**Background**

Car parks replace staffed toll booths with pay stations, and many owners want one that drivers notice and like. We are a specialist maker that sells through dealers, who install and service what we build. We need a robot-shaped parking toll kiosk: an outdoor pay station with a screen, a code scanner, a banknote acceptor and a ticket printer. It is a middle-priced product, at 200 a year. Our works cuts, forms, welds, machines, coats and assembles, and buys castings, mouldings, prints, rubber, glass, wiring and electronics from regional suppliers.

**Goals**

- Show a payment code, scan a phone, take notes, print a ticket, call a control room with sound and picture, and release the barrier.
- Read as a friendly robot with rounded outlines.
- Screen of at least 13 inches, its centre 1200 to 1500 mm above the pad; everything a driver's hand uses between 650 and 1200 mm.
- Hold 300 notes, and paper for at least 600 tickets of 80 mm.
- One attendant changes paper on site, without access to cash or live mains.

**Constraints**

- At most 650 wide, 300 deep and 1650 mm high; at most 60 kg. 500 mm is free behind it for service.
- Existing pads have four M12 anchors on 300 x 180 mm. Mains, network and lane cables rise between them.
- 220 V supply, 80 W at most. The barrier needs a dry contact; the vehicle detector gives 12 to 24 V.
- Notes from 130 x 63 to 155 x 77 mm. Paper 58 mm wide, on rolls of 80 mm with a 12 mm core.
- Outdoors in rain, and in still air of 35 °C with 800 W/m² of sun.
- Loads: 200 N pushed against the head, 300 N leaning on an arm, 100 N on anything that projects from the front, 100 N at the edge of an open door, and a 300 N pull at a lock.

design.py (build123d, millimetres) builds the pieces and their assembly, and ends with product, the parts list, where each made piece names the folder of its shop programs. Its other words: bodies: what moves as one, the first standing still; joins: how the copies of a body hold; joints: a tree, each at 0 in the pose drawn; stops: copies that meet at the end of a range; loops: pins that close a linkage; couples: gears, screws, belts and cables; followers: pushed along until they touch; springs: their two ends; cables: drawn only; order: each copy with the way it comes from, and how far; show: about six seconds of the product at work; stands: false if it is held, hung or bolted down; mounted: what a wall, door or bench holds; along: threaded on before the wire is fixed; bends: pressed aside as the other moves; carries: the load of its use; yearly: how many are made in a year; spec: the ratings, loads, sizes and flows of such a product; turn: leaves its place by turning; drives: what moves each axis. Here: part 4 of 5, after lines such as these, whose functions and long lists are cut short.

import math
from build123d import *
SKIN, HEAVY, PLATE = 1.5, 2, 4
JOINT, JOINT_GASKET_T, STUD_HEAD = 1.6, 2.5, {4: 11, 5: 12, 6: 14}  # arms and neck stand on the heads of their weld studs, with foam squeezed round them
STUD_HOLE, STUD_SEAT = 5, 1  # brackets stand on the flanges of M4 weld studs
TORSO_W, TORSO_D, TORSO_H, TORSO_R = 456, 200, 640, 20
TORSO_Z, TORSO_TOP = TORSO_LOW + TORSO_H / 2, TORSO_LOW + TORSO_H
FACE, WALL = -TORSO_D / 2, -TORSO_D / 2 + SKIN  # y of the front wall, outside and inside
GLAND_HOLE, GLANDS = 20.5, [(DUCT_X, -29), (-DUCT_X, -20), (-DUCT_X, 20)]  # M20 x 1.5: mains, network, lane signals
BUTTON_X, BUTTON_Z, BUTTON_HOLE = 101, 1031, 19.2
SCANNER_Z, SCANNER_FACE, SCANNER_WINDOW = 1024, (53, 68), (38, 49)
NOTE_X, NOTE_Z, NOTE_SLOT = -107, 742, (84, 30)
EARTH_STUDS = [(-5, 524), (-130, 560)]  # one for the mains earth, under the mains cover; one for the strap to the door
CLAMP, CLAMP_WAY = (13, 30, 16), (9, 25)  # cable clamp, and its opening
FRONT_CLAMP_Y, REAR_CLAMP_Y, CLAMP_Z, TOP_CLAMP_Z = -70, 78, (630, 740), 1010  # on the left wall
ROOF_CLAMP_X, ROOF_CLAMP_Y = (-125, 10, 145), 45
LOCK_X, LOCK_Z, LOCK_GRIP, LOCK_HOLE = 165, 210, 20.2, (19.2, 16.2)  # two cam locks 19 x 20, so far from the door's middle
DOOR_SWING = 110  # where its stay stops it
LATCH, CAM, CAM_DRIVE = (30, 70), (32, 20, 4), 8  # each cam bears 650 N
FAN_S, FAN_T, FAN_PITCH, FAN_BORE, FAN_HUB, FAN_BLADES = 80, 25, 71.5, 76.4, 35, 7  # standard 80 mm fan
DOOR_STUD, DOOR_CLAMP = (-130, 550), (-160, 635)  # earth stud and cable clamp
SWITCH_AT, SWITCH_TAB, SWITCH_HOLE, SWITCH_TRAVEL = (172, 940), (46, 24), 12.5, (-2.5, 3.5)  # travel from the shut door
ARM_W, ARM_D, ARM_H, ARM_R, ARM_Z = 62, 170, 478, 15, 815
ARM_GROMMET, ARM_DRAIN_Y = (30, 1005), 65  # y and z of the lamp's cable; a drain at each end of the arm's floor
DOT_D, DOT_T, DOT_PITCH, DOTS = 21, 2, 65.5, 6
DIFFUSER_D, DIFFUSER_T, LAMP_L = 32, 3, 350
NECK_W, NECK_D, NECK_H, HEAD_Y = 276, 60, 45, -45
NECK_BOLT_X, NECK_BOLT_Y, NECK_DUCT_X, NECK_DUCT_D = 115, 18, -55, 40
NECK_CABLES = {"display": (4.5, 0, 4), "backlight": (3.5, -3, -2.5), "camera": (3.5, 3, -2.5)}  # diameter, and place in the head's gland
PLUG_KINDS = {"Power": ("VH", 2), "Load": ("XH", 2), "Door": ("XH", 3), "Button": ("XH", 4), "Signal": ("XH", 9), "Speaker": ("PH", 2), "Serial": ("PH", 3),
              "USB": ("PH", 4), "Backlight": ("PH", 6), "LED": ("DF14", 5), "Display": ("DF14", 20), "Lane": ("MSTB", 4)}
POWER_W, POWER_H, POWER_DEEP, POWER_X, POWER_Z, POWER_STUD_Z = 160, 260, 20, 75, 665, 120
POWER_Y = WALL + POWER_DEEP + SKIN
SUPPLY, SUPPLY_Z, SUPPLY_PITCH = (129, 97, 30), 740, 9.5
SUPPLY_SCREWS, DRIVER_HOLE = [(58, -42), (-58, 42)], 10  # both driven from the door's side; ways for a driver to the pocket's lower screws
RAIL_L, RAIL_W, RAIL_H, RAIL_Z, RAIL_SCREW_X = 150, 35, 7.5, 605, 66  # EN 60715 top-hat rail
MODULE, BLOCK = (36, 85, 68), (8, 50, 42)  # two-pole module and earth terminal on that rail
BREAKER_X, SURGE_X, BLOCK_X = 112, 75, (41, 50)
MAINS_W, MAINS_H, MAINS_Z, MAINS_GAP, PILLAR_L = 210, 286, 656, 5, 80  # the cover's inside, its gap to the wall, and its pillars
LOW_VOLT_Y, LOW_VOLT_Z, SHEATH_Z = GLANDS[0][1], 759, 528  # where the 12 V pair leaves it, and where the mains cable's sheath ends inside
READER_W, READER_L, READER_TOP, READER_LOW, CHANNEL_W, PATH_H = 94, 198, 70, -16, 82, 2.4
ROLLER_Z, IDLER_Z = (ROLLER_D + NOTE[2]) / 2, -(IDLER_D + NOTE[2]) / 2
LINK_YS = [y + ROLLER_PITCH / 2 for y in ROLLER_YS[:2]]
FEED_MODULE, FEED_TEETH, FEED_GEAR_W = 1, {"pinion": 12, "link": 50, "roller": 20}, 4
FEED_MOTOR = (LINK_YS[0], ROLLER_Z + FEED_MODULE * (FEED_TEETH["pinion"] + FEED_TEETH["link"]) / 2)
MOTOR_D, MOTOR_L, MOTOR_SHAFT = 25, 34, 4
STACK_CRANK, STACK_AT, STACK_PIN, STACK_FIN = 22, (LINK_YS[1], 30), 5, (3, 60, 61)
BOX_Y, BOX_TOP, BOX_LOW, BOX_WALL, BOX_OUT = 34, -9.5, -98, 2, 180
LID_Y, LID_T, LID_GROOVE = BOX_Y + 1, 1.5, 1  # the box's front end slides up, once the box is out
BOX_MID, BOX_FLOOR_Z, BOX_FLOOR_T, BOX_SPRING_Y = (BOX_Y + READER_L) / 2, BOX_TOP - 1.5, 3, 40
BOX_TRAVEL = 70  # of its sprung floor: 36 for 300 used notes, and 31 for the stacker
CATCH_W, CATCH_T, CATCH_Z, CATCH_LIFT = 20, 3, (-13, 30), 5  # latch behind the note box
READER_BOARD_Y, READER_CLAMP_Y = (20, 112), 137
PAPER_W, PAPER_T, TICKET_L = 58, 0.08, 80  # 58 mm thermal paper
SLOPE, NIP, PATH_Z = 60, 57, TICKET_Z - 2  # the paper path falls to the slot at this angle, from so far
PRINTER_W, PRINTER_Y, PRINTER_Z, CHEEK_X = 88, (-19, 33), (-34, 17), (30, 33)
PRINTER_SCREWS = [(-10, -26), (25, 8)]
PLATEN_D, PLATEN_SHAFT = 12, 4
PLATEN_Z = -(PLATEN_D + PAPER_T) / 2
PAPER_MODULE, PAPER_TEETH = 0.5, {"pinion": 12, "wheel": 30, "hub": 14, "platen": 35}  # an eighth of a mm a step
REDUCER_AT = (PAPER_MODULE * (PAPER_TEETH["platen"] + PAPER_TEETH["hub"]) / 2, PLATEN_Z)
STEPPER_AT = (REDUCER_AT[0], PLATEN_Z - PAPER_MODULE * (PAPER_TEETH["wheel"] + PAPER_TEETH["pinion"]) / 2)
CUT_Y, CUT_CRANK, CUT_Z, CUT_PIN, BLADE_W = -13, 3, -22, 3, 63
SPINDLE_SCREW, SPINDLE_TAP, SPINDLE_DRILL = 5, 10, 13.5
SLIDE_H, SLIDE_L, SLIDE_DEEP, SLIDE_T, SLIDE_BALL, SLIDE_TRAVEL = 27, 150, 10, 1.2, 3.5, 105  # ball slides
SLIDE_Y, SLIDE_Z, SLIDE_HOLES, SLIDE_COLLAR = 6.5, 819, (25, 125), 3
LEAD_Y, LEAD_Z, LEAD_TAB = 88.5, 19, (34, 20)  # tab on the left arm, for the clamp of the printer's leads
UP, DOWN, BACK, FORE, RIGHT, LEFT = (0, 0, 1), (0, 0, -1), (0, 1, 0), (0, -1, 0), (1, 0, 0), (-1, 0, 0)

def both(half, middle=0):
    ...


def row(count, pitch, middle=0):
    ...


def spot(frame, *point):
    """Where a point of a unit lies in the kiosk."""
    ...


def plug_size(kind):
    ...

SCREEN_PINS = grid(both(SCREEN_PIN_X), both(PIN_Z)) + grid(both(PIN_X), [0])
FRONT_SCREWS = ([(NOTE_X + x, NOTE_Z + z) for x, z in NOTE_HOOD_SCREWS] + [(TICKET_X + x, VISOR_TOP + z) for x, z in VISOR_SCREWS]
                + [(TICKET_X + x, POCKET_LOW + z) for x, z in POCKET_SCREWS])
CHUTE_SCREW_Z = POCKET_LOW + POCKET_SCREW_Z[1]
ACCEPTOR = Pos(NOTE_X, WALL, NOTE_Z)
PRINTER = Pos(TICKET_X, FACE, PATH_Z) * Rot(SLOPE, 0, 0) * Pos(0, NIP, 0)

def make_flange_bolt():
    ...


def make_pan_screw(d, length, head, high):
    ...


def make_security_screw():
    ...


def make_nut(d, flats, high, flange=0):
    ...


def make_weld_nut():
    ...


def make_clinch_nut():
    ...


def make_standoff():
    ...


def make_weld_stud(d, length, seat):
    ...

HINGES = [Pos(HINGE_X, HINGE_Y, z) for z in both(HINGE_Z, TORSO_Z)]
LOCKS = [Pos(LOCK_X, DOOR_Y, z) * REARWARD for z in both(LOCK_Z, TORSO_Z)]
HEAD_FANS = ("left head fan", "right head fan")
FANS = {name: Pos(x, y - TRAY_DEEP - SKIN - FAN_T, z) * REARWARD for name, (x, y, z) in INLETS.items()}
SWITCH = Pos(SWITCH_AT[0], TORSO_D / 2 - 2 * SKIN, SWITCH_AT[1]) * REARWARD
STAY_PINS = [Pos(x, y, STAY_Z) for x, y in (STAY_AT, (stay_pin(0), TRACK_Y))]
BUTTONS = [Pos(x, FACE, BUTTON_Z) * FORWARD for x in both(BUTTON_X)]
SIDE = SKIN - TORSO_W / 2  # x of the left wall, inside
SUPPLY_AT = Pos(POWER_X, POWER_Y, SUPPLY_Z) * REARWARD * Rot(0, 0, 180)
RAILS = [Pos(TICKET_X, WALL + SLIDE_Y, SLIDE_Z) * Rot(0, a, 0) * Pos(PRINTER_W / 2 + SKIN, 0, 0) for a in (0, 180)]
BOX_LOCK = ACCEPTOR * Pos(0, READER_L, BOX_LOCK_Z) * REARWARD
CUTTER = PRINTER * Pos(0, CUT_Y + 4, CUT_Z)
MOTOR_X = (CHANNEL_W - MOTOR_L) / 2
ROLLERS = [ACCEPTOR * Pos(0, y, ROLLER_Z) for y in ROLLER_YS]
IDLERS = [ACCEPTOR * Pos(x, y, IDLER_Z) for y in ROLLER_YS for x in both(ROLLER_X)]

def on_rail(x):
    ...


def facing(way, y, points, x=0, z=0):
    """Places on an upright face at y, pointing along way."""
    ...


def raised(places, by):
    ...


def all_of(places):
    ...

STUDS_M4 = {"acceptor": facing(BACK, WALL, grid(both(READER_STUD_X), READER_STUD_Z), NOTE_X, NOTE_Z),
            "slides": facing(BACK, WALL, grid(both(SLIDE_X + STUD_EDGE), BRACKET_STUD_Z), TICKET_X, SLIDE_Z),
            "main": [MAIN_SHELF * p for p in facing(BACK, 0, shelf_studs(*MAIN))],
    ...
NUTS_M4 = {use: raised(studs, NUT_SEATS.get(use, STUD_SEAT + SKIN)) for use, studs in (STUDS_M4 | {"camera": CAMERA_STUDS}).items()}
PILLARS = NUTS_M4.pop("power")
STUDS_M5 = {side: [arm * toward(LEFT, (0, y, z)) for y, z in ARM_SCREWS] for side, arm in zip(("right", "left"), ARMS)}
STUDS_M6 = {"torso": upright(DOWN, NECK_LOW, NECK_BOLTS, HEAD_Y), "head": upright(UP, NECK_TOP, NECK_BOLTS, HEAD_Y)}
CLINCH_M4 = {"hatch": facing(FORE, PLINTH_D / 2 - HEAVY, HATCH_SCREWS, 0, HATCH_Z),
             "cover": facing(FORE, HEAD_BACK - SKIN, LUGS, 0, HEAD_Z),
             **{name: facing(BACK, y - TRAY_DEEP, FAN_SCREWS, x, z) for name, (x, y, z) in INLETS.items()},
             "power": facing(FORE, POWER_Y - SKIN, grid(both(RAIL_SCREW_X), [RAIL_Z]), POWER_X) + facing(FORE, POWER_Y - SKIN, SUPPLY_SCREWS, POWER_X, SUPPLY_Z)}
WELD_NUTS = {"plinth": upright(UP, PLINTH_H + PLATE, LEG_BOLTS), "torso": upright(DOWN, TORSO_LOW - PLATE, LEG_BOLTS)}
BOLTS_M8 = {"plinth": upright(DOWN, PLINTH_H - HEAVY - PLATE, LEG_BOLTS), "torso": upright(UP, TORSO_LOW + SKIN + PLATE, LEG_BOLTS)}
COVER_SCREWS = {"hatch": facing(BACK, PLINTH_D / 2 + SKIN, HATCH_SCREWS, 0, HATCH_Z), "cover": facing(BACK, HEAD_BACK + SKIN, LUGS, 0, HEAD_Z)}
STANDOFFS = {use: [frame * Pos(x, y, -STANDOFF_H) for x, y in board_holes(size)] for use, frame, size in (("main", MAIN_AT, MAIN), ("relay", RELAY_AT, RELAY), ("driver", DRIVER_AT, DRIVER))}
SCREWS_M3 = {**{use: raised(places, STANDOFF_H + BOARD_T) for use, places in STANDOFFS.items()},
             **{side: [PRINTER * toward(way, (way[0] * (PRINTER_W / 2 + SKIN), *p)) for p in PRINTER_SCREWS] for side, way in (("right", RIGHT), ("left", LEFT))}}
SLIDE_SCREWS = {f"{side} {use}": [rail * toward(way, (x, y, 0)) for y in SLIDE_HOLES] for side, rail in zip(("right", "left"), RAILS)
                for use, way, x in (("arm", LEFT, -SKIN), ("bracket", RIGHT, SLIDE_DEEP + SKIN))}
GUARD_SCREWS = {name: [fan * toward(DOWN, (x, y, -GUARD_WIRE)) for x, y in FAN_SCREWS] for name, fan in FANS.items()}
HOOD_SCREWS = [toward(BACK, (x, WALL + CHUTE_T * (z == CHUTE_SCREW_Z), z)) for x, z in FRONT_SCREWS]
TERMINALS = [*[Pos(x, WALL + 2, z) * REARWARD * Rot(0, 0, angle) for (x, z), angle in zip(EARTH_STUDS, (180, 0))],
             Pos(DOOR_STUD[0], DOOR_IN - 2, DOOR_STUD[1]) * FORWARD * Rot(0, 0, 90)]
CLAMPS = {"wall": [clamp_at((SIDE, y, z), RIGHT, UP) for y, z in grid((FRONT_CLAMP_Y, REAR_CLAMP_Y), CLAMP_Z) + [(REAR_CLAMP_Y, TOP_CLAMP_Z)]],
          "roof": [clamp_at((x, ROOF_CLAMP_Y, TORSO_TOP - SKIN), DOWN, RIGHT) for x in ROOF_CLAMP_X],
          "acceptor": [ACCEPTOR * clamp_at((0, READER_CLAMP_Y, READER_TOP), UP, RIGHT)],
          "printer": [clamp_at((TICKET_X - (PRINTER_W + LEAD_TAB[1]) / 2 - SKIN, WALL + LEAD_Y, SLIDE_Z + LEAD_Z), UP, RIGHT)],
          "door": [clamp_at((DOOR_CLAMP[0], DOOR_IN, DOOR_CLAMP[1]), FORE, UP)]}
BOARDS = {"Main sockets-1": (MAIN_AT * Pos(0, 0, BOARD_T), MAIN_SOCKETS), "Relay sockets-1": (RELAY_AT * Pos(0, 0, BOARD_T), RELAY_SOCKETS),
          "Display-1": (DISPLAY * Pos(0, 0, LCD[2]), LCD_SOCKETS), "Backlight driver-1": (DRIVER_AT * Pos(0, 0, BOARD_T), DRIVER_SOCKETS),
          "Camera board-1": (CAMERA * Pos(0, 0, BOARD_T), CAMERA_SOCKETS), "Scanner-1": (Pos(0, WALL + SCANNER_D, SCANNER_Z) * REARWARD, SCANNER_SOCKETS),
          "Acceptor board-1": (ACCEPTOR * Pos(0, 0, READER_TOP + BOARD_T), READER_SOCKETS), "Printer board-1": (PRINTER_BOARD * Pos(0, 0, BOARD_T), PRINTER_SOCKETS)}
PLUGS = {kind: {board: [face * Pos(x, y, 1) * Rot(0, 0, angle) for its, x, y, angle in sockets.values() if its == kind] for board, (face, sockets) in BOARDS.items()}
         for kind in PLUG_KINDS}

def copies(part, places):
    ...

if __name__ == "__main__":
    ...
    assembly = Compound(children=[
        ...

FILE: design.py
        *copies(make_nut(5, 8, 5, 11.8), raised(all_of(STUDS_M5), JOINT + SKIN)),  # Flange nut M5
        *copies(make_weld_stud(6, 16, JOINT), all_of(STUDS_M6)),  # Stud M6
        *copies(make_nut(6, 10, 6, 14.2), raised(all_of(STUDS_M6), JOINT + SKIN + PLATE)),  # Flange nut M6
        *copies(make_clinch_nut(), all_of(CLINCH_M4)),  # Clinch nut M4
        *copies(make_weld_nut(), all_of(WELD_NUTS)),  # Weld nut M8
        *copies(make_standoff(), all_of(STANDOFFS)),  # Standoff
        *copies(make_flange_bolt(), all_of(BOLTS_M8)),  # Bolt M8
        *copies(make_security_screw(), all_of(COVER_SCREWS)),  # Cover screw
        *copies(make_pan_screw(4, 35, 8, 3.1), all_of(GUARD_SCREWS)),  # Fan screw
        *copies(make_pan_screw(4, 8, 8, 3.1), [on_rail(POWER_X) * Pos(x, 0, 1) for x in both(RAIL_SCREW_X)]),  # Rail screw
        *copies(make_pan_screw(3, 6, 5.6, 2.4), all_of(SCREWS_M3)),  # Screw M3
        *copies(make_pan_screw(4, 8, 8, 3.1), facing(BACK, POWER_Y + SKIN, SUPPLY_SCREWS, POWER_X, SUPPLY_Z)),  # Supply screw
        *copies(make_pan_screw(4, 8, 8, 3.1), raised(PILLARS, PILLAR_L + SKIN)),  # Pillar screw
        *copies(make_pan_screw(3, 4, 5.6, 2.4), all_of(SLIDE_SCREWS)),  # Slide screw
        *copies(make_pan_screw(2.9, 9.5, 5.5, 2.4), HOOD_SCREWS),  # Hood screw
    ])


# ---------------------------------------------------------------- the product
def each(piece, first, last=None):
    """Names of copies: the first so many, or from first to last."""
    return [f"{piece}-{k}" for k in (range(first, last + 1) if last else range(1, first + 1))]


def those(piece, places, *uses):
    """Names of the small parts that serve these uses."""
    order = [use for use, some in places.items() for _ in some]
    return [f"{piece}-{k + 1}" for k, use in enumerate(order) if use in uses]


def plugs(*boards):
    return [name for kind, places in PLUGS.items() for name in those(f"{kind} plug", places, *boards)]


def hood_screws(in_chute):
    return [f"Hood screw-{k}" for k, (_, z) in enumerate(FRONT_SCREWS, 1) if (z == CHUTE_SCREW_Z) == in_chute]


def made(material, finish, *names, **more):
    return {name: {"folder": name.lower().replace(" ", "_"), "material": material, "finish": finish, **more} for name in names}


def bought(what, material, finish, grams, **more):
    return {"bought": what, "material": material, "finish": finish, "grams": grams, **more}


def thread(male, d, pitch, start, end):
    return {"male": male, "d": d, "pitch": pitch, "from": start, "to": end}


def axial(male, d, pitch, start, end):
    return [thread(male, d, pitch, (0, 0, start), (0, 0, end))]


def put(names, way=None, travel=20, path=None):
    step = {"put": [names] if isinstance(names, str) else names}
    return step | ({"path": path} if path else {"from": way, "travel": travel} if way else {})


def group(name, *steps):
    return {"group": name, "steps": list(steps)}


def stay_joint(k, *link):
    """The steps that pin one end of the stay."""
    above, aside = [(0, 0, 25), (0, 100, 0)], [(0, -25, 0), (0, 0, 60), (0, 150, 0)]
    return [put(f"Stay washer-{k}", path=aside), *[put(name, path=above) for name in (*link, f"Stay pin-{k}")],
            *[put(f"Stay {name}-{k}", path=[(0, 0, -12), *aside]) for name in ("retainer", "nut")]]


def fan_tray(k, name):
    """A fan with its guard and filter, built on its tray."""
    return group(f"{name} tray", put(f"Fan tray-{k}"), put(those("Clinch nut M4", CLINCH_M4, name), BACK), put([f"Fan frame-{k}", f"Fan rotor-{k}"], FORE), put(f"Fan guard-{k}", FORE),
                 put(those("Fan screw", GUARD_SCREWS, name), FORE, 40), put(f"Filter mat-{k}", BACK))


def joined(names, to, how):
    return [[name, to, how] for name in names]


def hinge(name, on, moves, frame, axis, **more):
    return {"name": name, "type": "hinge", "on": on, "moves": moves, "at": spot(frame, 0, 0, 0), "axis": axis, **more}


def slide(name, on, moves, frame, axis, span, **more):
    return {"name": name, "type": "slide", "on": on, "moves": moves, "at": spot(frame, 0, 0, 0), "axis": axis, "range": span, **more}


def along(frame, way):
    return tuple(Vector(spot(frame, *way)) - Vector(spot(frame, 0, 0, 0)))


def cable(d, colour, corners, loop=None, on="frame", beyond="door"):
    """A cable through corners, which it rounds to 4.5 diameters. It hangs free past the corner loop, and beyond that another body carries it."""
    corners = [Vector(c) for c in corners]
    legs = [b - a for a, b in zip(corners, corners[1:])]
    through = [(0, corners[0], legs[0])]
    for k, (a, b) in enumerate(zip(legs, legs[1:]), 1):
        room = min(a.length * (0.95 if k == 1 else 0.48), b.length * (0.95 if k == len(legs) - 1 else 0.48))
        cut = min(max(4.5 * d * math.tan(math.radians(a.get_angle(b)) / 2), 2 * d), room)
        through += [(k, corners[k] - a.normalized() * cut, a), (k, corners[k] + b.normalized() * cut, b)]
    through.append((len(legs), corners[-1], legs[-1]))
    return {"d": d, "finish": colour + " plastic", "through": [[beyond if loop and k > loop else on, tuple(p), tuple(way.normalized())] for k, p, way in through if k != loop]}


def lead(board, name, out=10, aside=0):
    """A cable's end at its plug, and its first corner, so far out."""
    face, sockets = BOARDS[board]
    kind, x, y, _ = sockets[name]
    return [spot(face, x + aside, y, 1 + plug_size(kind)[2] + rise) for rise in (0, out)]


def elbow(start, end):
    """Between two plugs whose leads meet at a right angle."""
    first, last = Vector(start[0]), Vector(end[0])
    way = (Vector(start[1]) - first).normalized()
    return [first, first + way * way.dot(last - first), last]


def main(*where):
    return lead("Main sockets-1", *where)


def relay(*where):
    return lead("Relay sockets-1", *where)


def pole(x, side, out, y=0):
    """A wire's end in a device on the rail, above (1) or below (-1)."""
    half = (BLOCK if x in BLOCK_X else MODULE)[1] / 2 - 4
    return [(x, POWER_Y + 22 + y, RAIL_Z + side * half), (x, POWER_Y + 22 + y, RAIL_Z + side * out)]


def screw_terminal(k, out):
    """A wire's end on the power supply, counted from below."""
    return [spot(SUPPLY_AT, x, -row(7, SUPPLY_PITCH)[k], SUPPLY[2] - 9) for x in (SUPPLY[0] / 2 - 8, SUPPLY[0] / 2 + out)]


def neck(name, top):
    """From the computer through a drip loop, and up through grommet and gland into the head."""
    (plug, (x, y, z)), (d, u, v) = main(name, 16), NECK_CABLES[name]
    return [plug, (x, y, z), (x, y, z - 7 * d), (x, y + 7 * d, z - 7 * d), (x, y + 7 * d, SCANNER_Z), *[(NECK_DUCT_X + u, HEAD_Y + v, h) for h in (TORSO_TOP - 35, top)]]


def roof(start, end, y):
    """Along the roof, through its clamps."""
    return [(x, ROOF_CLAMP_Y + y, TORSO_TOP - SKIN - CLAMP[0] / 2) for x in (start, end)]


def over_acceptor(start, end, y):
    return [(x, WALL + READER_CLAMP_Y + y, NOTE_Z + READER_TOP + CLAMP[0] / 2) for x in (start, end)]


def printer_lead(name, y):
    """Down to the clamp on the drawer, and in a bow that takes up the drawer's travel to the clamp on the acceptor."""
    rise = lead("Printer board-1", name)[0][2] - (SLIDE_Z + LEAD_Z + CLAMP[0] / 2)
    plug, corner = lead("Printer board-1", name, rise / math.cos(math.radians(SLOPE)))
    return [plug, corner, (22, *corner[1:]), (-22, 20 + 2 * y, 875), *over_acceptor(-78, 2 * y - 130, y)]


def lamp_lead(side):
    x = side * ((TORSO_W + ARM_W) / 2 + JOINT)
    return [(x, *ARM_GROMMET), (x, ARM_GROMMET[0], 1030), (x, 82, 1030), (x, 82, ARM_Z + LAMP_L / 2)]


def fan_lead(name):
    """From a fan on the head's cover to the backlight driver, in a loop that lets the cover come off far enough to unplug it."""
    (x, y, z), (plug, corner) = spot(FANS[name], -30, -FAN_S / 2, 2), lead("Backlight driver-1", name, 30)
    return [(x, y, z), (x, y, z - 20), (x, corner[1], 1185), (*corner[:2], 1185), corner, plug]


def eye(k, out):
    return [spot(TERMINALS[k], x, 0, 0.8) for x in (13, 20 + out)]


def door_loop(wall, x, y):
    """Over the top clamp and down the hinge side, in a bow that the door's swing takes up, to the clamp on the door."""
    return [(SIDE_X, REAR_CLAMP_Y + wall, 1045), (-174, REAR_CLAMP_Y + wall, 1045), (-174, y, 910), (-105, y, 785), (DOOR_CLAMP[0] + x, y, DOOR_CLAMP[1] + 30)]


def riser(k, top):
    return [(*GLANDS[k], 0), (*GLANDS[k], top)]


LIGHT, DARK, ZINC = "#b4b5af paint", "#1d211f paint", "zinc steel"
AMPS = {"VH": 10, "XH": 3, "PH": 2, "DF14": 1, "MSTB": 12}
ACCEPTOR_UNIT = "banknote acceptor 12 V 12 W, RS232, with feed motor, stacker motor and locked box for 300 notes"
PRINTER_UNIT = "kiosk thermal printer 58 mm, 12 V 24 W, USB, with stepper motor and cutter motor"
MAIN_UNIT = "quad-core computer board 150 x 100, 12 V 12 W, 6 USB, RS232, Ethernet, LVDS, amplifier 2 x 5 W"
CAMERA_UNIT = "USB camera module 5 V 1 W with waterproof microphone -40 dB and six infrared LEDs of 0.04 W"
SCANNER_UNIT = "embedded code scanner 5 V 1.5 W, USB, range 500 mm"
DISPLAY_UNIT = "15-inch outdoor LCD 1024 x 768, for -30 to 85 C, LED backlight 14 W"
BUTTON_UNIT = "panel push button 19 mm, momentary, 5 A, green ring lit 12 V, IP65 with its O-ring"
SPEAKER_UNIT = "weatherproof loudspeaker 60 x 60 x 30, 8 ohm, 5 W"
SUPPLY_UNIT = "switching power supply, 220 V to 12 V 8.5 A, 100 W, in a vented case"
FAN_UNIT, HINGE_UNIT = "axial fan 80 x 80 x 25 with brushless motor, 12 V 2 W, 64 m3/h", "weld-on drop hinge 10 x 50, lift-off"
LOCK_UNIT, SWITCH_UNIT = "cam lock M19, grip 20, sealed, keyed alike, with a screw-on steel cam 32 x 20 x 4", "plunger door switch M12, 1 A 24 V"
SLIDE_UNIT = "ball-bearing drawer slide 27 x 10 x 150, travel 105, 15 kg a pair, with end stops and hold-in detent"

ACCEPTOR_PARTS = ["Acceptor frame-1", "Acceptor cover-1", "Acceptor board-1", "Note sensor-1", "Entry sensor-1", "Acceptor lamp-1", *each("Roller shaft", 3), *each("Roller tyre", 6),
                  *each("Idler", 6), *each("Idler spring", 6), *each("Roller gear", 3), *each("Link gear", 2), "Feed motor-1", "Feed pinion-1", "Stacker motor-1", "Stacker crank-1",
                  "Stacker plate-1", "Note box-1", "Box lid-1", "Box latch-1", "Box lock barrel-1", "Box lock plug-1", "Note floor-1", *each("Box spring", 2)]
PRINTER_FIXED = ["Printer frame-1", "Printer board-1", "Print head-1", *each("Head spring", 2), "Paper stepper-1", "Fixed blade-1", "Cutter spring-1", "Cutter motor-1"]
PRINTER_PARTS = [*PRINTER_FIXED, "Platen-1", "Platen gear-1", "Reducer gear-1", "Stepper pinion-1", "Cutter blade-1", "Cutter crank-1"]
RELAY_PARTS = [*each("Board relay", 3), *each("Board fuse", 5), "Optocoupler-1"]
TORSO_STUDS = those("Stud M4", STUDS_M4, "acceptor", "slides", "main", "power", "earth", "speakers", "scanner")
HEAD_STUDS = those("Stud M4", STUDS_M4, "straps") + each("Camera stud", 2) + each("Screen pin", len(SCREEN_PINS))
DOOR_STUDS, COVER_STUDS = those("Stud M4", STUDS_M4, "fan", "stay spring", "door earth"), those("Stud M4", STUDS_M4, *HEAD_FANS)
DOOR_NUTS = those("Flange nut M4", NUTS_M4, "fan", "stay spring", "door earth")
SIDES = [(1, "right", RIGHT, LEFT), (2, "left", LEFT, RIGHT)]
PAPER_WAY, BLADE_WAY, CUTTER_WAY = along(PRINTER, FORE), along(PRINTER, UP), along(PRINTER, BACK)
NOTE_TRAVEL = 175
NOTE_TURN, TICKET_TURN = math.degrees((NOTE_TRAVEL - 2) / ROLLER_Z), math.degrees((TICKET_L - 1) / ((PLATEN_D + PAPER_T) / 2))
LIVE, NEUTRAL = both(MODULE[0] / 4, BREAKER_X)[::-1]
SIDE_X = SIDE + CLAMP[0] / 2  # cables in the clamps on the left wall
UNLOCKED = {"lower lock": 90, "lock": 90}
OPEN = UNLOCKED | {"door": DOOR_SWING}
BOX_FREE = OPEN | {"box lock": 90, "box latch": CATCH_LIFT}

product = {
    "name": "Robot-shaped parking toll kiosk",
    "yearly": 200,
    "pieces": {
        **made("steel DC01", LIGHT, "Plinth front", "Plinth back", "Plinth half", "Access cover", "Torso front", "Torso rim", "Torso frame", "Door collar", "Switch tab",
               "Door", "Door stiffener", "Arm front", "Arm rim", "Arm frame", "Arm back", "Head front", "Head rim", "Head frame", "Head cover"),
        **made("mild steel S235", LIGHT, "Plinth deck", "Anchor plate", "Floor plate", "Roof plate", "Head plate", "Latch plate", "Hinge plate", "Hinge bar", "Stay post", "Stay track",
               "Lock plate", "Pry guard"),
        **made("steel DC01", DARK, "Leg", "Leg web", "Neck wall"),
        **made("mild steel S235", DARK, "Leg flange", "Neck flange"),
        **made("galvanised steel DX51D", ZINC, "Fan tray", "Screen strap", "Right printer arm", "Left printer arm", "Board shelf", "Power plate",
               "Relay shelf", "Mains cover", "Right slide bracket", "Left slide bracket"),
        **made("foam", "black foam", "Door gasket", "Cover gasket", "Screen tape", "Filter mat", "Louvre mat", "Arm gasket", "Neck gasket", "Scanner gasket", "Acceptor gasket"),
        **made("mild steel S235", ZINC, "Stay link"),
        **made("stainless spring steel 301", "stainless steel", "Stay spring", flexible=True),
        **made("stainless steel 304", "stainless steel", "Paper chute"),
        **made("stainless steel 303", "stainless steel", "Roll spindle", threads=axial(False, SPINDLE_SCREW, 0.8, 0, SPINDLE_TAP)),
        **made("PA12", DARK, "Note hood", "Receipt pocket"),
        **made("PA12", LIGHT, "Receipt hood"),
        **made("acrylic", "#12669c plastic", "Dot"),
        **made("acrylic", "white plastic", "Diffuser"),
        **made("FR4", "green", "Relay board"),

        "Button body": bought(BUTTON_UNIT, "stainless steel 304", "stainless steel", 21, threads=axial(True, 19, 1, 0, -16)),
        "Button ring": bought(BUTTON_UNIT, "PC", "#22d43c plastic", 0.4),
        "Button cap": bought(BUTTON_UNIT, "stainless steel 304", "stainless steel", 2),
        "Panel nut": bought("panel nut M19 x 1", "brass", "nickel", 4, threads=axial(False, 19, 1, 0, 3)),
        "Speaker": bought(SPEAKER_UNIT, "steel", "black plastic", 100),
        "Speaker cone": bought(SPEAKER_UNIT, "PET", "black plastic", 1.4),
        "Scanner": bought(SCANNER_UNIT, "ABS", "black plastic", 95),
        "Scanner funnel": bought(SCANNER_UNIT, "ABS", "#b9adae plastic", 4),
        "Scanner window": bought(SCANNER_UNIT, "glass", "clear", 9),
        "Fan frame": bought(FAN_UNIT, "PBT-GF30", "black plastic", 44),
        "Fan rotor": bought(FAN_UNIT, "PBT-GF30", "dark grey plastic", 30),
        "Fan guard": bought("wire finger guard for an 80 mm fan", "steel", "nickel", 15),
        "Stay pin": bought("shoulder screw 8 x 10, M6, ISO 7379, 12.9", "alloy steel 12.9", "blackened steel", 11.1, threads=axial(True, 6, 1, -2.6, -11)),
        "Stay retainer": bought("thick washer M6, 17 x 3, DIN 7349", "steel", ZINC, 4.6),
        "Cabinet rail": bought(SLIDE_UNIT, "steel", ZINC, 75, threads=[thread(False, 3, 0.5, (SLIDE_DEEP, y, 0), (SLIDE_DEEP - SLIDE_COLLAR, y, 0)) for y in SLIDE_HOLES]),
        "Drawer rail": bought(SLIDE_UNIT, "steel", ZINC, 41, threads=[thread(False, 3, 0.5, (0, y, 0), (SLIDE_COLLAR, y, 0)) for y in SLIDE_HOLES]),
        "Hinge lower half": bought(HINGE_UNIT, "mild steel S235", LIGHT, 18.5),
        "Hinge ring": bought(HINGE_UNIT, "brass", "brass", 0.4),
        "Hinge upper half": bought(HINGE_UNIT, "mild steel S235", LIGHT, 10.6),
        "Lock barrel": bought(LOCK_UNIT, "zinc", "chrome", 21, threads=axial(True, 19, 1, 0, -20)),
        "Lock plug": bought(LOCK_UNIT, "zinc", "chrome", 17, threads=axial(False, 5, 0.8, 0.2 - LOCK_GRIP - CAM[2], 7.5 - LOCK_GRIP - CAM[2])),
        "Lock cam": bought(LOCK_UNIT, "steel", ZINC, 19),
        "Door switch": bought(SWITCH_UNIT, "PA6", "black plastic", 12, threads=axial(True, 12, 1, 0, 9)),
        "Door plunger": bought(SWITCH_UNIT, "acetal (POM)", "white plastic", 1),
        "Switch nut": bought("panel nut M12 x 1", "brass", "nickel", 1.5, threads=axial(False, 12, 1, 0, 2.5)),
        "Lamp strip": bought("self-adhesive LED strip 12 V 2 W, 350 long", "polyimide", "white plastic", 7),
        "Cover glass": bought("toughened glass 324 x 251 x 3", "glass", "clear", 610),
        "Display": bought(DISPLAY_UNIT, "steel", "black", 850),
        "Display panel": bought(DISPLAY_UNIT, "glass", "#dcecf4 plastic", 250),
        "Backlight driver": bought("LED backlight driver board for outdoor displays, 12 V 15 W, with two fan outlets", "FR4", "green", 25),
        "Camera window": bought("camera window, dark glass 21.4 x 1", "glass", "black", 1),
        "Infrared window": bought("infrared-pass filter glass 26 x 9 x 1", "glass", "black", 0.6),
        "Camera board": bought(CAMERA_UNIT, "FR4", "green", 9),
        "Camera lens": bought(CAMERA_UNIT, "ABS", "black plastic", 4),
        "Infrared lamp": bought(CAMERA_UNIT, "epoxy", "black plastic", 0.3),
        "Microphone": bought(CAMERA_UNIT, "rubber", "black rubber", 0.6),
        "Main board": bought(MAIN_UNIT, "FR4", "green", 75),
        "Main sockets": bought(MAIN_UNIT, "PA6", "white plastic", 5),
        "Main ports": bought(MAIN_UNIT, "steel", "nickel", 25),
        "Main heat sink": bought(MAIN_UNIT, "aluminium", "aluminium", 30),
        "Relay sockets": bought("shrouded board headers, series VH, XH and MSTB", "PA6", "white plastic", 9),
        "Board relay": bought("sealed board relay, 12 V coil, one changeover contact 10 A, 19 x 15.5 x 15.5", "PA6", "blue plastic", 10),
        "Board fuse": bought("fuse 5 x 20 in a covered board holder", "PA6", "black plastic", 4),
        "Optocoupler": bought("optocoupler, four pins, for the vehicle detector's 12 to 24 V", "epoxy", "black plastic", 0.3),
        "Power supply": bought(SUPPLY_UNIT, "aluminium", "aluminium", 340),
        "Supply cover": bought(SUPPLY_UNIT, "PC", "clear", 2),
        "DIN rail": bought("top-hat rail EN 60715, 35 x 7.5, 150 long", "steel", ZINC, 50),
        "Breaker": bought("two-pole residual-current circuit breaker with switch, 230 V C6, 30 mA, rail clip", "PA6 V0", "white plastic", 200),
        "Surge protector": bought("two-pole surge protector 275 V 20 kA with built-in back-up fuse, rail clip", "PA6 V0", "#d9d5c8 plastic", 190),
        "Earth terminal": bought("earth terminal block 4 mm2, rail clip", "PA6 V0", "#9fbf2a plastic", 20),
        "Pillar": bought("hexagon spacer M4 x 80, 7 across flats, tapped at both ends", "steel", ZINC, 24, threads=axial(False, 4, 0.7, 0, 10) + axial(False, 4, 0.7, PILLAR_L, PILLAR_L - 10)),

        "Acceptor frame": bought(ACCEPTOR_UNIT, "PC-ABS", "black plastic", 440),
        "Acceptor cover": bought(ACCEPTOR_UNIT, "PC-ABS", "dark grey plastic", 27),
        "Acceptor board": bought(ACCEPTOR_UNIT, "FR4", "green", 60),
        "Note sensor": bought(ACCEPTOR_UNIT, "PC", "#70202a plastic", 4),
        "Entry sensor": bought(ACCEPTOR_UNIT, "PC", "#70202a plastic", 0.4),
        "Acceptor lamp": bought(ACCEPTOR_UNIT, "epoxy", "#ff1840 plastic", 0.3),
        "Roller shaft": bought(ACCEPTOR_UNIT, "stainless steel 303", "stainless steel", 16),
        "Roller tyre": bought(ACCEPTOR_UNIT, "rubber EPDM", "black rubber", 1.7),
        "Idler": bought(ACCEPTOR_UNIT, "acetal (POM)", "white plastic", 0.5),
        "Idler spring": bought(ACCEPTOR_UNIT, "stainless spring steel 301", "stainless steel", 0.7, flexible=True),
        "Roller gear": bought(ACCEPTOR_UNIT, "acetal (POM)", "white plastic", 1.6),
        "Link gear": bought(ACCEPTOR_UNIT, "acetal (POM)", "white plastic", 7),
        "Feed motor": bought(ACCEPTOR_UNIT, "steel", ZINC, 75),
        "Feed pinion": bought(ACCEPTOR_UNIT, "brass", "brass", 5),
        "Stacker motor": bought(ACCEPTOR_UNIT, "steel", ZINC, 80),
        "Stacker crank": bought(ACCEPTOR_UNIT, "steel", ZINC, 8),
        "Stacker plate": bought(ACCEPTOR_UNIT, "acetal (POM)", "white plastic", 33),
        "Note box": bought(ACCEPTOR_UNIT, "PC-ABS", "dark grey plastic", 125),
        "Box lid": bought(ACCEPTOR_UNIT, "PC-ABS", "grey plastic", 12),
        "Box latch": bought(ACCEPTOR_UNIT, "steel", ZINC, 31),
        "Box lock barrel": bought(ACCEPTOR_UNIT, "zinc", "chrome", 14),
        "Box lock plug": bought(ACCEPTOR_UNIT, "zinc", "chrome", 16),
        "Note floor": bought(ACCEPTOR_UNIT, "PC-ABS", "grey plastic", 42),
        "Box spring": bought(ACCEPTOR_UNIT, "spring steel", ZINC, 4),
        "Banknote": bought("banknote 155 x 77", "paper", "#d9828a plastic", 1.1, flexible=True),  # the customer's: the kiosk only works on it
        "Printer frame": bought(PRINTER_UNIT, "zinc", ZINC, 300, threads=[thread(False, 3, 0.5, (s * PRINTER_W / 2, *p), (s * (PRINTER_W / 2 - 4), *p)) for s in (-1, 1) for p in PRINTER_SCREWS]),
        "Printer board": bought(PRINTER_UNIT, "FR4", "green", 14),
        "Print head": bought(PRINTER_UNIT, "aluminium", "aluminium", 11),
        "Head spring": bought(PRINTER_UNIT, "spring steel", ZINC, 0.3),
        "Platen": bought(PRINTER_UNIT, "rubber EPDM", "black rubber", 14),
        "Platen gear": bought(PRINTER_UNIT, "acetal (POM)", "white plastic", 1),
        "Reducer gear": bought(PRINTER_UNIT, "acetal (POM)", "white plastic", 0.9),
        "Paper stepper": bought(PRINTER_UNIT, "steel", ZINC, 18),
        "Stepper pinion": bought(PRINTER_UNIT, "brass", "brass", 1.2),
        "Fixed blade": bought(PRINTER_UNIT, "stainless steel 420", "stainless steel", 4),
        "Cutter blade": bought(PRINTER_UNIT, "stainless steel 420", "stainless steel", 12),
        "Cutter spring": bought(PRINTER_UNIT, "stainless spring steel 301", "stainless steel", 0.5, flexible=True),
        "Cutter motor": bought(PRINTER_UNIT, "steel", ZINC, 10),
        "Cutter crank": bought(PRINTER_UNIT, "brass", "brass", 2.5),
        "Paper roll": bought("thermal paper roll 58 x 80, core 12", "paper", "white", 230, prop=True),
        "Ticket": bought("thermal paper ticket 58 x 80", "paper", "white", 0.3, flexible=True),  # the end of the roll until it is cut

        **{f"{kind} plug": bought(f"keyed plug, series {series}, {ways} ways, {AMPS[series]} A a contact", "PA6", "white plastic", round(math.prod(plug_size(kind)) / 1000, 1))
           for kind, (series, ways) in PLUG_KINDS.items()},
        "Network plug": bought("RJ45 plug with boot", "PC", "blue plastic", 4),
        "Gland": bought("cable gland M20 x 1.5, long thread, cable 7 to 13 mm, nylon, IP68", "PA6", "light grey plastic", 14, threads=axial(True, 20, 1.5, 0, -13)),
        "Head gland": bought("cable gland M25 x 1.5, long thread, with a slit insert for three ready-made leads, nylon, IP66", "PA6", "light grey plastic", 24, threads=axial(True, 25, 1.5, 0, -13)),
        "Head gland nut": bought("gland locknut M25 x 1.5", "PA6", "light grey plastic", 3, threads=axial(False, 25, 1.5, 0, 6)),
        "Gland nut": bought("gland locknut M20 x 1.5", "PA6", "light grey plastic", 2, threads=axial(False, 20, 1.5, 0, 6)),
        "Neck grommet": bought("push-in rubber grommet, hole 25, bore 20", "rubber", "black rubber", 2.2, flexible=True),
        "Arm grommet": bought("push-in rubber grommet, hole 12, bore 8", "rubber", "black rubber", 0.9, flexible=True),
        "Edge guard": bought("self-adhesive rubber edge guard, U channel 5 x 4.5 for 1.5 sheet, cut to 180", "rubber EPDM", "black rubber", 3.6),
        "Cable clamp": bought("self-adhesive cable clamp 25 x 9", "PA6", "white plastic", 3),
        "Earth washer": bought("toothed lock washer M4, DIN 6798", "steel", ZINC, 0.2),
        "Ring terminal": bought("crimp ring terminal M4, 1.5-2.5 mm2", "copper", "tin", 0.8),
        "Stud M4": bought("projection weld stud M4 x 10, head 11 x 1, steel 4.8", "mild steel S235", "copper", 1.5, threads=axial(True, 4, 0.7, STUD_SEAT, 10)),
        "Camera stud": bought("projection weld stud M4 x 20, head 11 x 1, steel 4.8", "mild steel S235", "copper", 2.4, threads=axial(True, 4, 0.7, STUD_SEAT, 20)),
        "Stud M5": bought("projection weld stud M5 x 12, head 12 x 1.6, steel 4.8", "mild steel S235", "copper", 2.8, threads=axial(True, 5, 0.8, JOINT, 12)),
        "Stud M6": bought("projection weld stud M6 x 16, head 14 x 1.6, steel 4.8", "mild steel S235", "copper", 4.6, threads=axial(True, 6, 1, JOINT, 16)),
        "Screen pin": bought("plain weld pin 5 x 22, steel", "mild steel S235", "copper", 3.4),
        "Camera spacer": bought("aluminium round spacer M4 x 10, plain, outside 8", "aluminium", "aluminium", 1),
        "Flange nut M4": bought("serrated flange nut M4, class 8, zinc plated", "steel", ZINC, 1.5, threads=axial(False, 4, 0.7, 0, 4.6)),
        "Flange nut M5": bought("serrated flange nut M5, class 8, zinc plated, DIN 6923", "steel", ZINC, 1.9, threads=axial(False, 5, 0.8, 0, 5)),
        "Flange nut M6": bought("serrated flange nut M6, class 8, zinc plated, DIN 6923", "steel", ZINC, 3.3, threads=axial(False, 6, 1, 0, 6)),
        "Weld nut M8": bought("hexagon weld nut M8, DIN 929", "mild steel S235", "bare steel", 6, threads=axial(False, 8, 1.25, -0.9, 6.5)),
        "Bolt M8": bought("serrated hex flange bolt M8 x 20, class 8.8, zinc plated, DIN 6921", "steel", ZINC, 17, threads=axial(True, 8, 1.25, -2.5, -20)),
        "Cover screw": bought("security screw M4 x 8, button head, six-lobed recess with pin, stainless A2", "stainless steel 304", "stainless steel", 1.2, threads=axial(True, 4, 0.7, -1, -8)),
        **{name: {"bought": size} for name, size in (
            ("Clinch nut M4", "CLINCH M4"), ("Standoff", "STANDOFF M3x8"), ("Fan screw", "ISO7045 M4x35"), ("Rail screw", "ISO7045 M4x8"), ("Supply screw", "ISO7045 M4x8"),
            ("Pillar screw", "ISO7045 M4x8"), ("Screw M3", "ISO7045 M3x6"), ("Slide screw", "ISO7045 M3x4"), ("Lock screw", "ISO7045 M5x6"), ("Spindle screw", "ISO7045 M5x10"),
            ("Hood screw", "TAPPING 2.9x9.5"), ("Stay washer", "NYLON M8"), ("Stay nut", "ISO7040 M6"))},
    },

    "bodies": {
        "frame": ["Anchor plate-1"],
        "door": ["Door-1", "Door stiffener-1", "Door gasket-1", "Fan tray-1", "Filter mat-1", "Louvre mat-1", "Fan frame-1", "Fan guard-1", "Stay track-1", *each("Hinge bar", 2),
                 *each("Hinge upper half", 2), *each("Lock plate", 2), *each("Lock barrel", 2), *each("Panel nut", 3, 4), *DOOR_STUDS, *DOOR_NUTS, "Stay spring-1",
                 *those("Clinch nut M4", CLINCH_M4, "fan"), *each("Fan screw", 4), "Earth washer-3", "Ring terminal-3", *those("Cable clamp", CLAMPS, "door")],
        "printer": ["Right printer arm-1", "Left printer arm-1", *each("Drawer rail", 2), *those("Slide screw", SLIDE_SCREWS, "right arm", "left arm"), *PRINTER_FIXED,
                    *those("Screw M3", SCREWS_M3, "right", "left"), "Roll spindle-1", "Spindle screw-1", "Paper roll-1", *plugs("Printer board-1"), *those("Cable clamp", CLAMPS, "printer")],
        "stay": ["Stay link-1", *each("Stay pin", 2), *each("Stay washer", 2), *each("Stay retainer", 2), *each("Stay nut", 2)],
        **{name: [f"Lock plug-{k}", f"Lock cam-{k}", f"Lock screw-{k}"] for k, name in enumerate(UNLOCKED, 1)},
        **{name: [f"Fan rotor-{k}"] for k, name in enumerate(FANS, 1)}, "plunger": ["Door plunger-1"], "help button": ["Button cap-1"], "ticket button": ["Button cap-2"],
        **{f"roller {k}": [f"Roller shaft-{k}", f"Roller gear-{k}", *each("Roller tyre", 2 * k - 1, 2 * k)] for k in (1, 2, 3)},
        **{f"link gear {k}": [f"Link gear-{k}"] for k in (1, 2)}, **{f"idler {k}": [f"Idler-{k}"] for k in range(1, 7)},
        "feed rotor": ["Feed pinion-1"], "stacker crank": ["Stacker crank-1"], "stacker": ["Stacker plate-1"],
        "note box": ["Note box-1", *each("Box spring", 2)], "box lid": ["Box lid-1"], "box latch": ["Box latch-1"], "box lock": ["Box lock plug-1"],
        "note floor": ["Note floor-1"], "banknote": ["Banknote-1"],
        "platen": ["Platen-1", "Platen gear-1"], "reducer": ["Reducer gear-1"], "stepper rotor": ["Stepper pinion-1"],
        "cutter crank": ["Cutter crank-1"], "blade": ["Cutter blade-1"], "ticket": ["Ticket-1"],
    },
    # Shell seams are TIG welded, plates MIG welded, the stiffener spot welded, and studs and nuts projection welded; show faces are dressed before coating.
    # The plinth's top seam and the edges of deck, floor, roof and head plates are welded shut. Each weldment is then dipped in primer, inside and out, and powder coated.
    # Both flanges of the legs are bedded in sealant. Bolts and nuts lock by their serrations or nylon rings; the screws of fans, spindle and lock cams are set with threadlocker.
    "joins": [
        *[j for wall in ("Plinth front-1", "Plinth back-1") for j in joined([*each("Plinth half", 2), "Plinth deck-1", "Anchor plate-1"], wall, "weld")],
        *[j for plate in ("Anchor plate-1", "Plinth deck-1") for j in joined(each("Plinth half", 2), plate, "weld")],
        *[j for leg in each("Leg", 2) for j in joined(each("Leg web", 2) + each("Leg flange", 2), leg, "weld")],
        *joined(those("Weld nut M8", WELD_NUTS, "plinth"), "Leg flange-1", "weld"), *joined(those("Weld nut M8", WELD_NUTS, "torso"), "Leg flange-2", "weld"),
        *joined(["Torso front-1", "Torso frame-1", "Floor plate-1", "Roof plate-1", *those("Stud M4", STUDS_M4, "relay")], "Torso rim-1", "weld"),
        *joined(["Floor plate-1", "Roof plate-1", *TORSO_STUDS], "Torso front-1", "weld"),
        *joined(["Door collar-1", "Pry guard-1", *each("Latch plate", 2), "Switch tab-1", "Floor plate-1", *each("Hinge lower half", 2)], "Torso frame-1", "weld"),
        ["Stay post-1", "Floor plate-1", "weld"], *[j for wall in ("Torso frame-1", "Torso rim-1") for j in joined(each("Hinge plate", 2), wall, "weld")],
        *joined(["Door stiffener-1", "Stay track-1", *each("Lock plate", 2), *each("Hinge bar", 2), *each("Hinge upper half", 2), *DOOR_STUDS], "Door-1", "weld"),
        *joined(["Door gasket-1", "Louvre mat-1"], "Door-1", "glue"),
        *[j for k, side, _, _ in SIDES for j in (
            *joined([f"Arm front-{k}", f"Arm back-{k}", f"Arm frame-{k}"], f"Arm rim-{k}", "weld"),
            *joined([f"Arm front-{k}", f"Arm back-{k}", *those("Stud M5", STUDS_M5, side)], f"Arm frame-{k}", "weld"), [f"Arm gasket-{k}", f"Arm frame-{k}", "glue"],
            *joined(each("Diffuser", DOTS * (k - 1) + 1, DOTS * k), f"Arm front-{k}", "glue"), [f"Lamp strip-{k}", f"Arm back-{k}", "glue"])],
        *[[dot, diffuser, "glue"] for dot, diffuser in zip(each("Dot", 2 * DOTS), each("Diffuser", 2 * DOTS))],
        ["Neck wall-1", "Neck wall-2", "weld"], *[j for wall in each("Neck wall", 2) for j in joined(each("Neck flange", 2), wall, "weld")],
        *[j for k, end in enumerate(STUDS_M6, 1) for j in (*joined(those("Stud M6", STUDS_M6, end), f"Neck flange-{k}", "weld"), [f"Neck gasket-{k}", f"Neck flange-{k}", "glue"])],
        *joined(["Head front-1", "Head frame-1", "Head plate-1"], "Head rim-1", "weld"), *joined(["Head front-1", "Head frame-1"], "Head plate-1", "weld"), *joined(HEAD_STUDS, "Head front-1", "weld"),
        *joined(COVER_STUDS, "Head cover-1", "weld"),
        # The glass is taped to the head. The second foam frame sticks to the display only, which so lifts off its pins by itself.
        *joined(["Screen tape-1", "Camera window-1", *each("Infrared window", 2)], "Head front-1", "glue"), ["Screen tape-1", "Cover glass-1", "glue"],
        *joined(["Screen tape-2", "Display panel-1"], "Display-1", "glue"),
        ["Cover gasket-1", "Head frame-1", "glue"], *joined(each("Louvre mat", 2, 3), "Head cover-1", "glue"), *joined(["Scanner gasket-1", "Acceptor gasket-1"], "Torso front-1", "glue"),
        *[j for use, sheet in (("hatch", "Plinth back-1"), ("cover", "Head frame-1"), *zip(FANS, each("Fan tray", len(FANS))), ("power", "Power plate-1"))
          for j in joined(those("Clinch nut M4", CLINCH_M4, use), sheet, "press")],
        *[j for use, sheet in (("main", "Board shelf-1"), ("relay", "Relay shelf-1"), ("driver", "Screen strap-1")) for j in joined(those("Standoff", STANDOFFS, use), sheet, "press")],
        *[j for use, face in (("wall", "Torso rim-1"), ("roof", "Torso rim-1"), ("acceptor", "Acceptor frame-1"), ("printer", "Left printer arm-1"), ("door", "Door-1"))
          for j in joined(those("Cable clamp", CLAMPS, use), face, "glue")],
        *joined(["Breaker-1", "Surge protector-1", *each("Earth terminal", 2)], "DIN rail-1", "clamp"),
        # Plugs hold by their friction locks, the network plug by its latch, and all come out by hand
        *[j for board in BOARDS for j in joined(plugs(board), board, "press")], ["Network plug-1", "Main ports-1", "press"],
        *joined(["Neck grommet-1", *each("Arm grommet", 2)], "Torso rim-1", "snap"), *joined(each("Edge guard", 2), "Mains cover-1", "glue"),
        *joined(["Main sockets-1", "Main ports-1"], "Main board-1", "solder"), ["Main heat sink-1", "Main board-1", "glue"], *joined(["Relay sockets-1", *RELAY_PARTS], "Relay board-1", "solder"),
        *[[f"Button ring-{k}", f"Button body-{k}", "glue"] for k in (1, 2)],
    ],
    "joints": [
        hinge("door", "frame", "door", HINGES[0], UP, range=[0, DOOR_SWING], after=UNLOCKED),
        hinge("stay", "frame", "stay", STAY_PINS[0], UP),  # it only follows the door, through about 130 degrees
        *[hinge(name, "door", name, at, BACK, range=[0, 90], holds_by=[f"Lock plug-{k}", f"Lock barrel-{k}"]) for k, (name, at) in enumerate(zip(UNLOCKED, LOCKS), 1)],
        *[hinge(name, "frame" if name in HEAD_FANS else "door", name, at, BACK) for name, at in FANS.items()],
        # The switch's plunger, the buttons and the box's latch return by springs inside their units
        slide("door switch", "frame", "plunger", SWITCH, BACK, list(SWITCH_TRAVEL)),
        *[slide(name, "frame", name, at, BACK, [0, 2.5]) for name, at in zip(("help button", "ticket button"), BUTTONS)],
        *[hinge(name, "frame", f"roller {k}", at, LEFT) for k, (name, at) in enumerate(zip(("entry roller", "note rollers", "rear roller"), ROLLERS), 1)],
        *[hinge(f"link gear {k}", "frame", f"link gear {k}", ACCEPTOR * Pos(READER_W / 2, y, ROLLER_Z), LEFT) for k, y in enumerate(LINK_YS, 1)],
        *[hinge(f"idler {k}", "frame", f"idler {k}", at, LEFT) for k, at in enumerate(IDLERS, 1)],
        hinge("feed rotor", "frame", "feed rotor", ACCEPTOR * Pos(CHANNEL_W / 2, *FEED_MOTOR), LEFT),
        slide("banknote", "frame", "banknote", ACCEPTOR * Pos(0, BOX_MID, 0), FORE, [0, NOTE_TRAVEL], comes_out=True),
        hinge("stacker crank", "frame", "stacker crank", ACCEPTOR * Pos(MOTOR_X - MOTOR_L / 2, *STACK_AT), RIGHT),
        slide("stacker", "frame", "stacker", ACCEPTOR * Pos(0, *STACK_AT), DOWN, [0, 2 * STACK_CRANK]),
        hinge("box lock", "frame", "box lock", BOX_LOCK, BACK, range=[0, 90], holds_by=["Box lock plug-1", "Box lock barrel-1"]),  # its key is not the door's
        slide("box latch", "frame", "box latch", ACCEPTOR * Pos(0, READER_L, 10), UP, [0, CATCH_LIFT], after={"box lock": 90}),
        slide("note box", "frame", "note box", ACCEPTOR * Pos(0, BOX_MID, BOX_TOP), BACK, [0, BOX_OUT], comes_out=True, after=BOX_FREE, holds_by=["Note box-1", "Box latch-1"]),
        slide("box lid", "note box", "box lid", ACCEPTOR * Pos(0, LID_Y + LID_T / 2, BOX_LOW / 2), UP, [0, BOX_TOP - BOX_LOW], comes_out=True, after=BOX_FREE | {"note box": BOX_OUT}, holds_by="hand"),
        slide("note floor", "note box", "note floor", ACCEPTOR * Pos(0, BOX_MID, BOX_FLOOR_Z), DOWN, [0, BOX_TRAVEL]),
        slide("printer drawer", "frame", "printer", RAILS[0] * Pos(SLIDE_DEEP / 2, SLIDE_L / 2, 0), BACK, [0, SLIDE_TRAVEL], after=OPEN, holds_by=["Drawer rail-1", "Cabinet rail-1"]),
        hinge("platen", "printer", "platen", PRINTER * Pos(0, 0, PLATEN_Z), RIGHT),
        hinge("reducer", "printer", "reducer", PRINTER * Pos(CHEEK_X[1], *REDUCER_AT), RIGHT),
        hinge("stepper rotor", "printer", "stepper rotor", PRINTER * Pos(CHEEK_X[0], *STEPPER_AT), RIGHT),
        slide("ticket", "printer", "ticket", PRINTER, PAPER_WAY, [0, TICKET_L], comes_out=True),
        hinge("cutter", "printer", "cutter crank", CUTTER, CUTTER_WAY),
        slide("blade", "printer", "blade", PRINTER * Pos(0, CUT_Y, CUT_Z), BLADE_WAY, [0, 2 * CUT_CRANK]),
    ],
    "stops": [{"joint": "door", "at": DOOR_SWING, "between": ["Stay track-1", "Stay pin-2"]}, {"joint": "box lid", "at": 0, "between": ["Box lid-1", "Note box-1"]}],
    "loops": [
        {"between": ["door", "stay"], "type": "slot", "at": spot(STAY_PINS[1], 0, 0, -PLATE / 2), "axis": UP, "along": RIGHT},
        {"between": ["stacker", "stacker crank"], "type": "slot", "at": spot(ACCEPTOR, 0, STACK_AT[0], STACK_AT[1] + STACK_CRANK), "axis": RIGHT, "along": BACK},
        {"between": ["blade", "cutter crank"], "type": "slot", "at": spot(PRINTER, 0, CUT_Y - 0.5, CUT_Z - CUT_CRANK), "axis": CUTTER_WAY, "along": RIGHT},
    ],
    "couples": [
        *[{"follows": f"link gear {k}", "drive": "note rollers", "ratio": -FEED_TEETH["roller"] / FEED_TEETH["link"], "between": [f"Link gear-{k}", "Roller gear-2"]} for k in (1, 2)],
        *[{"follows": name, "drive": f"link gear {k}", "ratio": -FEED_TEETH["link"] / FEED_TEETH["roller"], "between": [f"Roller gear-{2 * k - 1}", f"Link gear-{k}"]}
          for k, name in ((1, "entry roller"), (2, "rear roller"))],
        {"follows": "feed rotor", "drive": "link gear 1", "ratio": -FEED_TEETH["link"] / FEED_TEETH["pinion"], "between": ["Feed pinion-1", "Link gear-1"]},
        *[{"follows": f"idler {k}", "drive": ("entry roller", "note rollers", "rear roller")[(k - 1) // 2], "friction": True, "between": [f"Idler-{k}", f"Roller tyre-{k}"]} for k in range(1, 7)],
        {"follows": "banknote", "drive": "note rollers", "friction": True, "between": ["Banknote-1", "Roller tyre-3"]},
        {"follows": "reducer", "drive": "platen", "ratio": -PAPER_TEETH["platen"] / PAPER_TEETH["hub"], "between": ["Reducer gear-1", "Platen gear-1"]},
        {"follows": "stepper rotor", "drive": "reducer", "ratio": -PAPER_TEETH["wheel"] / PAPER_TEETH["pinion"], "between": ["Stepper pinion-1", "Reducer gear-1"]},
        {"follows": "ticket", "drive": "platen", "friction": True, "between": ["Ticket-1", "Platen-1"]},
    ],
    "followers": [{"joint": "door switch", "between": ["Door plunger-1", "Door-1"], "toward": 1},
                  {"joint": "note floor", "between": ["Note floor-1", "Stacker plate-1"], "toward": -1}],
    "bends": [["Stay spring-1", "Stay pin-2"],
              ["Ticket-1", "Cutter blade-1"],  # the blade cuts it from the roll, and it slides down the chute into the pocket
              ["Banknote-1", "Stacker plate-1"]],  # the plate folds it through the gap, and it springs flat under the box's lips
    "springs": [{"copy": f"Box spring-{k}", "from": ["note box", spot(ACCEPTOR, 0, y, BOX_LOW + BOX_WALL)], "to": ["note floor", spot(ACCEPTOR, 0, y, BOX_FLOOR_Z - BOX_FLOOR_T)]}
                for k, y in enumerate(both(BOX_SPRING_Y, BOX_MID), 1)],
    "drives": [
        {"joint": "note rollers", "by": ["Feed motor-1", "Feed pinion-1"], "rated": 0.06, "peak": 0.2, "speed": 1790},  # 500 rpm, 12 to 20 teeth: 250 mm/s
        {"joint": "stacker crank", "by": ["Stacker motor-1", "Stacker crank-1"], "rated": 0.32, "peak": 0.9, "speed": 360},  # the same 2 W motor, geared to 60 rpm
        {"joint": "platen", "by": ["Paper stepper-1", "Stepper pinion-1"], "rated": 0.025, "peak": 0.04, "speed": 955},  # 4 N mm through 6.25 to 1: 100 mm/s
        {"joint": "cutter", "by": ["Cutter motor-1", "Cutter crank-1"], "rated": 0.06, "peak": 0.18, "speed": 720},
        *[{"joint": name, "by": [f"Fan frame-{k}", f"Fan rotor-{k}"], "rated": 0.003, "peak": 0.006, "speed": 18000} for k, name in enumerate(FANS, 1)],
    ],
    # Mains, 220 V 0.4 A: right leg, gland, surge protector, then breaker (the only stop: it cuts every drive) and power supply. Past its sheath, all of it lies under the mains cover.
    # Earth: rail terminals, surge protector, supply, a torso stud; from a second stud, a strap to the door. Plinth, legs, arms, neck and head are bonded by serrated bolts and nuts on masked threads.
    # 12 V, 8.5 A: power supply, 8 A fuse on the relay board. From there: computer with backlight and head fans 2.9 A (fuse 4 A), printer 2 A (3 A), acceptor 1 A (2 A), door fan, lamps and relays 0.7 A (1.5 A).
    # 5 V, 1 A: the computer's USB outlets, for scanner and camera. 3.3 V, 0.1 A: the relay board's regulator, for its inputs.
    # The acceptor's board drives its feed and stacker motors and reads its two sensors (RS232); the printer's board drives stepper, head and cutter (USB).
    # Relay board inputs: two buttons, door switch, vehicle detector. Its relays: barrier, arm lamps, door fan. The computer drives display, backlight and speakers.
    # The two head fans, 0.18 A each, are plugged into the backlight driver and run whenever it has its 12 V; its feed has two contacts of 2 A for each pole.
    # The lane cable shares no wire with the kiosk: the detector's own 12 to 24 V lights an optocoupler, the barrier gets a dry contact, and each pair has a suppressor diode.
    "cables": [
        cable(8, "black", riser(0, SHEATH_Z)),  # mains
        *[cable(2.5, colour, [*[(GLANDS[0][0] + dx, GLANDS[0][1], z) for z in (SHEATH_Z, RAIL_Z - out)], *pole(x, -1, out, 3.5)[::-1]])
          for colour, dx, x, out in (("brown", 2.6, LIVE, 67), ("blue", 0, NEUTRAL, 61), ("green", -2.6, BLOCK_X[1], 61))],
        *[cable(2.5, colour, pole(x, -1, out, y) + pole(x + SURGE_X - BREAKER_X, -1, out, y)[::-1]) for colour, x, out, y in (("brown", LIVE, 62, -4.3), ("blue", NEUTRAL, 54, -1))],  # surge protector
        cable(2.5, "green", pole(SURGE_X - MODULE[0] / 4, 1, 56) + pole(BLOCK_X[1], 1, 56)[::-1]),
        *[cable(2.5, colour, [*pole(x, 1, up, -3), (POWER_X + SUPPLY[0] / 2 + out, POWER_Y + 21 + 9 * k, RAIL_Z + up), *screw_terminal(k, out)[::-1]])
          for k, (colour, x, up, out) in enumerate((("brown", LIVE, 80, 16), ("blue", NEUTRAL, 74, 22), ("green", BLOCK_X[0], 68, 28)))],  # power supply
        cable(2.5, "green", pole(BLOCK_X[0], -1, RAIL_Z - EARTH_STUDS[0][1]) + eye(0, 20)[::-1]),  # torso earth
        cable(2.5, "green", [*eye(1, 30), (SIDE_X + 22, FRONT_CLAMP_Y + 20, EARTH_STUDS[1][1]), (SIDE_X + 22, REAR_CLAMP_Y + 9, EARTH_STUDS[1][1]), (SIDE_X, REAR_CLAMP_Y + 9, EARTH_STUDS[1][1] + 40),
                             *door_loop(9, -5, 108), (DOOR_CLAMP[0] - 5, 108, DOOR_CLAMP[1] - 27), *eye(2, 20)[::-1]], 8),  # door strap
        *[cable(3, colour, [*screw_terminal(k, 16), *[(x, LOW_VOLT_Y, LOW_VOLT_Z + u) for x in (POWER_X + SUPPLY[0] / 2 + 16, -44)], *over_acceptor(-44, -160, 8 - u),
                            *relay("supply", 30, -u)[::-1]]) for colour, k, u in (("black", 4, -2.4), ("red", 6, 2.4))],  # 12 V
        cable(4, "red", elbow(relay("main"), main("power"))),
        cable(4, "grey", elbow(relay("signals"), main("signals"))),
        cable(4, "red", elbow(lead("Acceptor board-1", "power"), relay("acceptor"))),
        cable(4, "grey", elbow(lead("Acceptor board-1", "serial"), main("serial"))),
        cable(3.5, "red", printer_lead("power", -9) + relay("printer", 40)[::-1], 3, "printer", "frame"),
        cable(3.5, "black", [*printer_lead("data", -2), (-132, 10, 855), *main("printer", 45)[::-1]], 3, "printer", "frame"),
        cable(3.5, "black", lead("Scanner-1", "data", 20) + main("scanner", 45)[::-1]),
        cable(3, "grey", [spot(BUTTONS[0], 0, 0, -37), spot(BUTTONS[0], 0, 0, -72), (-165, -28, BUTTON_Z), *relay("help", 29)[::-1]]),
        cable(3, "grey", [spot(BUTTONS[1], 0, 0, -37), spot(BUTTONS[1], 0, 0, -100), *roof(BUTTON_X, -150, -9), *relay("ticket", 44)[::-1]]),
        cable(3, "grey", [spot(SWITCH, 0, 0, -31), spot(SWITCH, 0, 0, -52), *roof(SWITCH_AT[0], -158, 0), *relay("door", 36)[::-1]]),
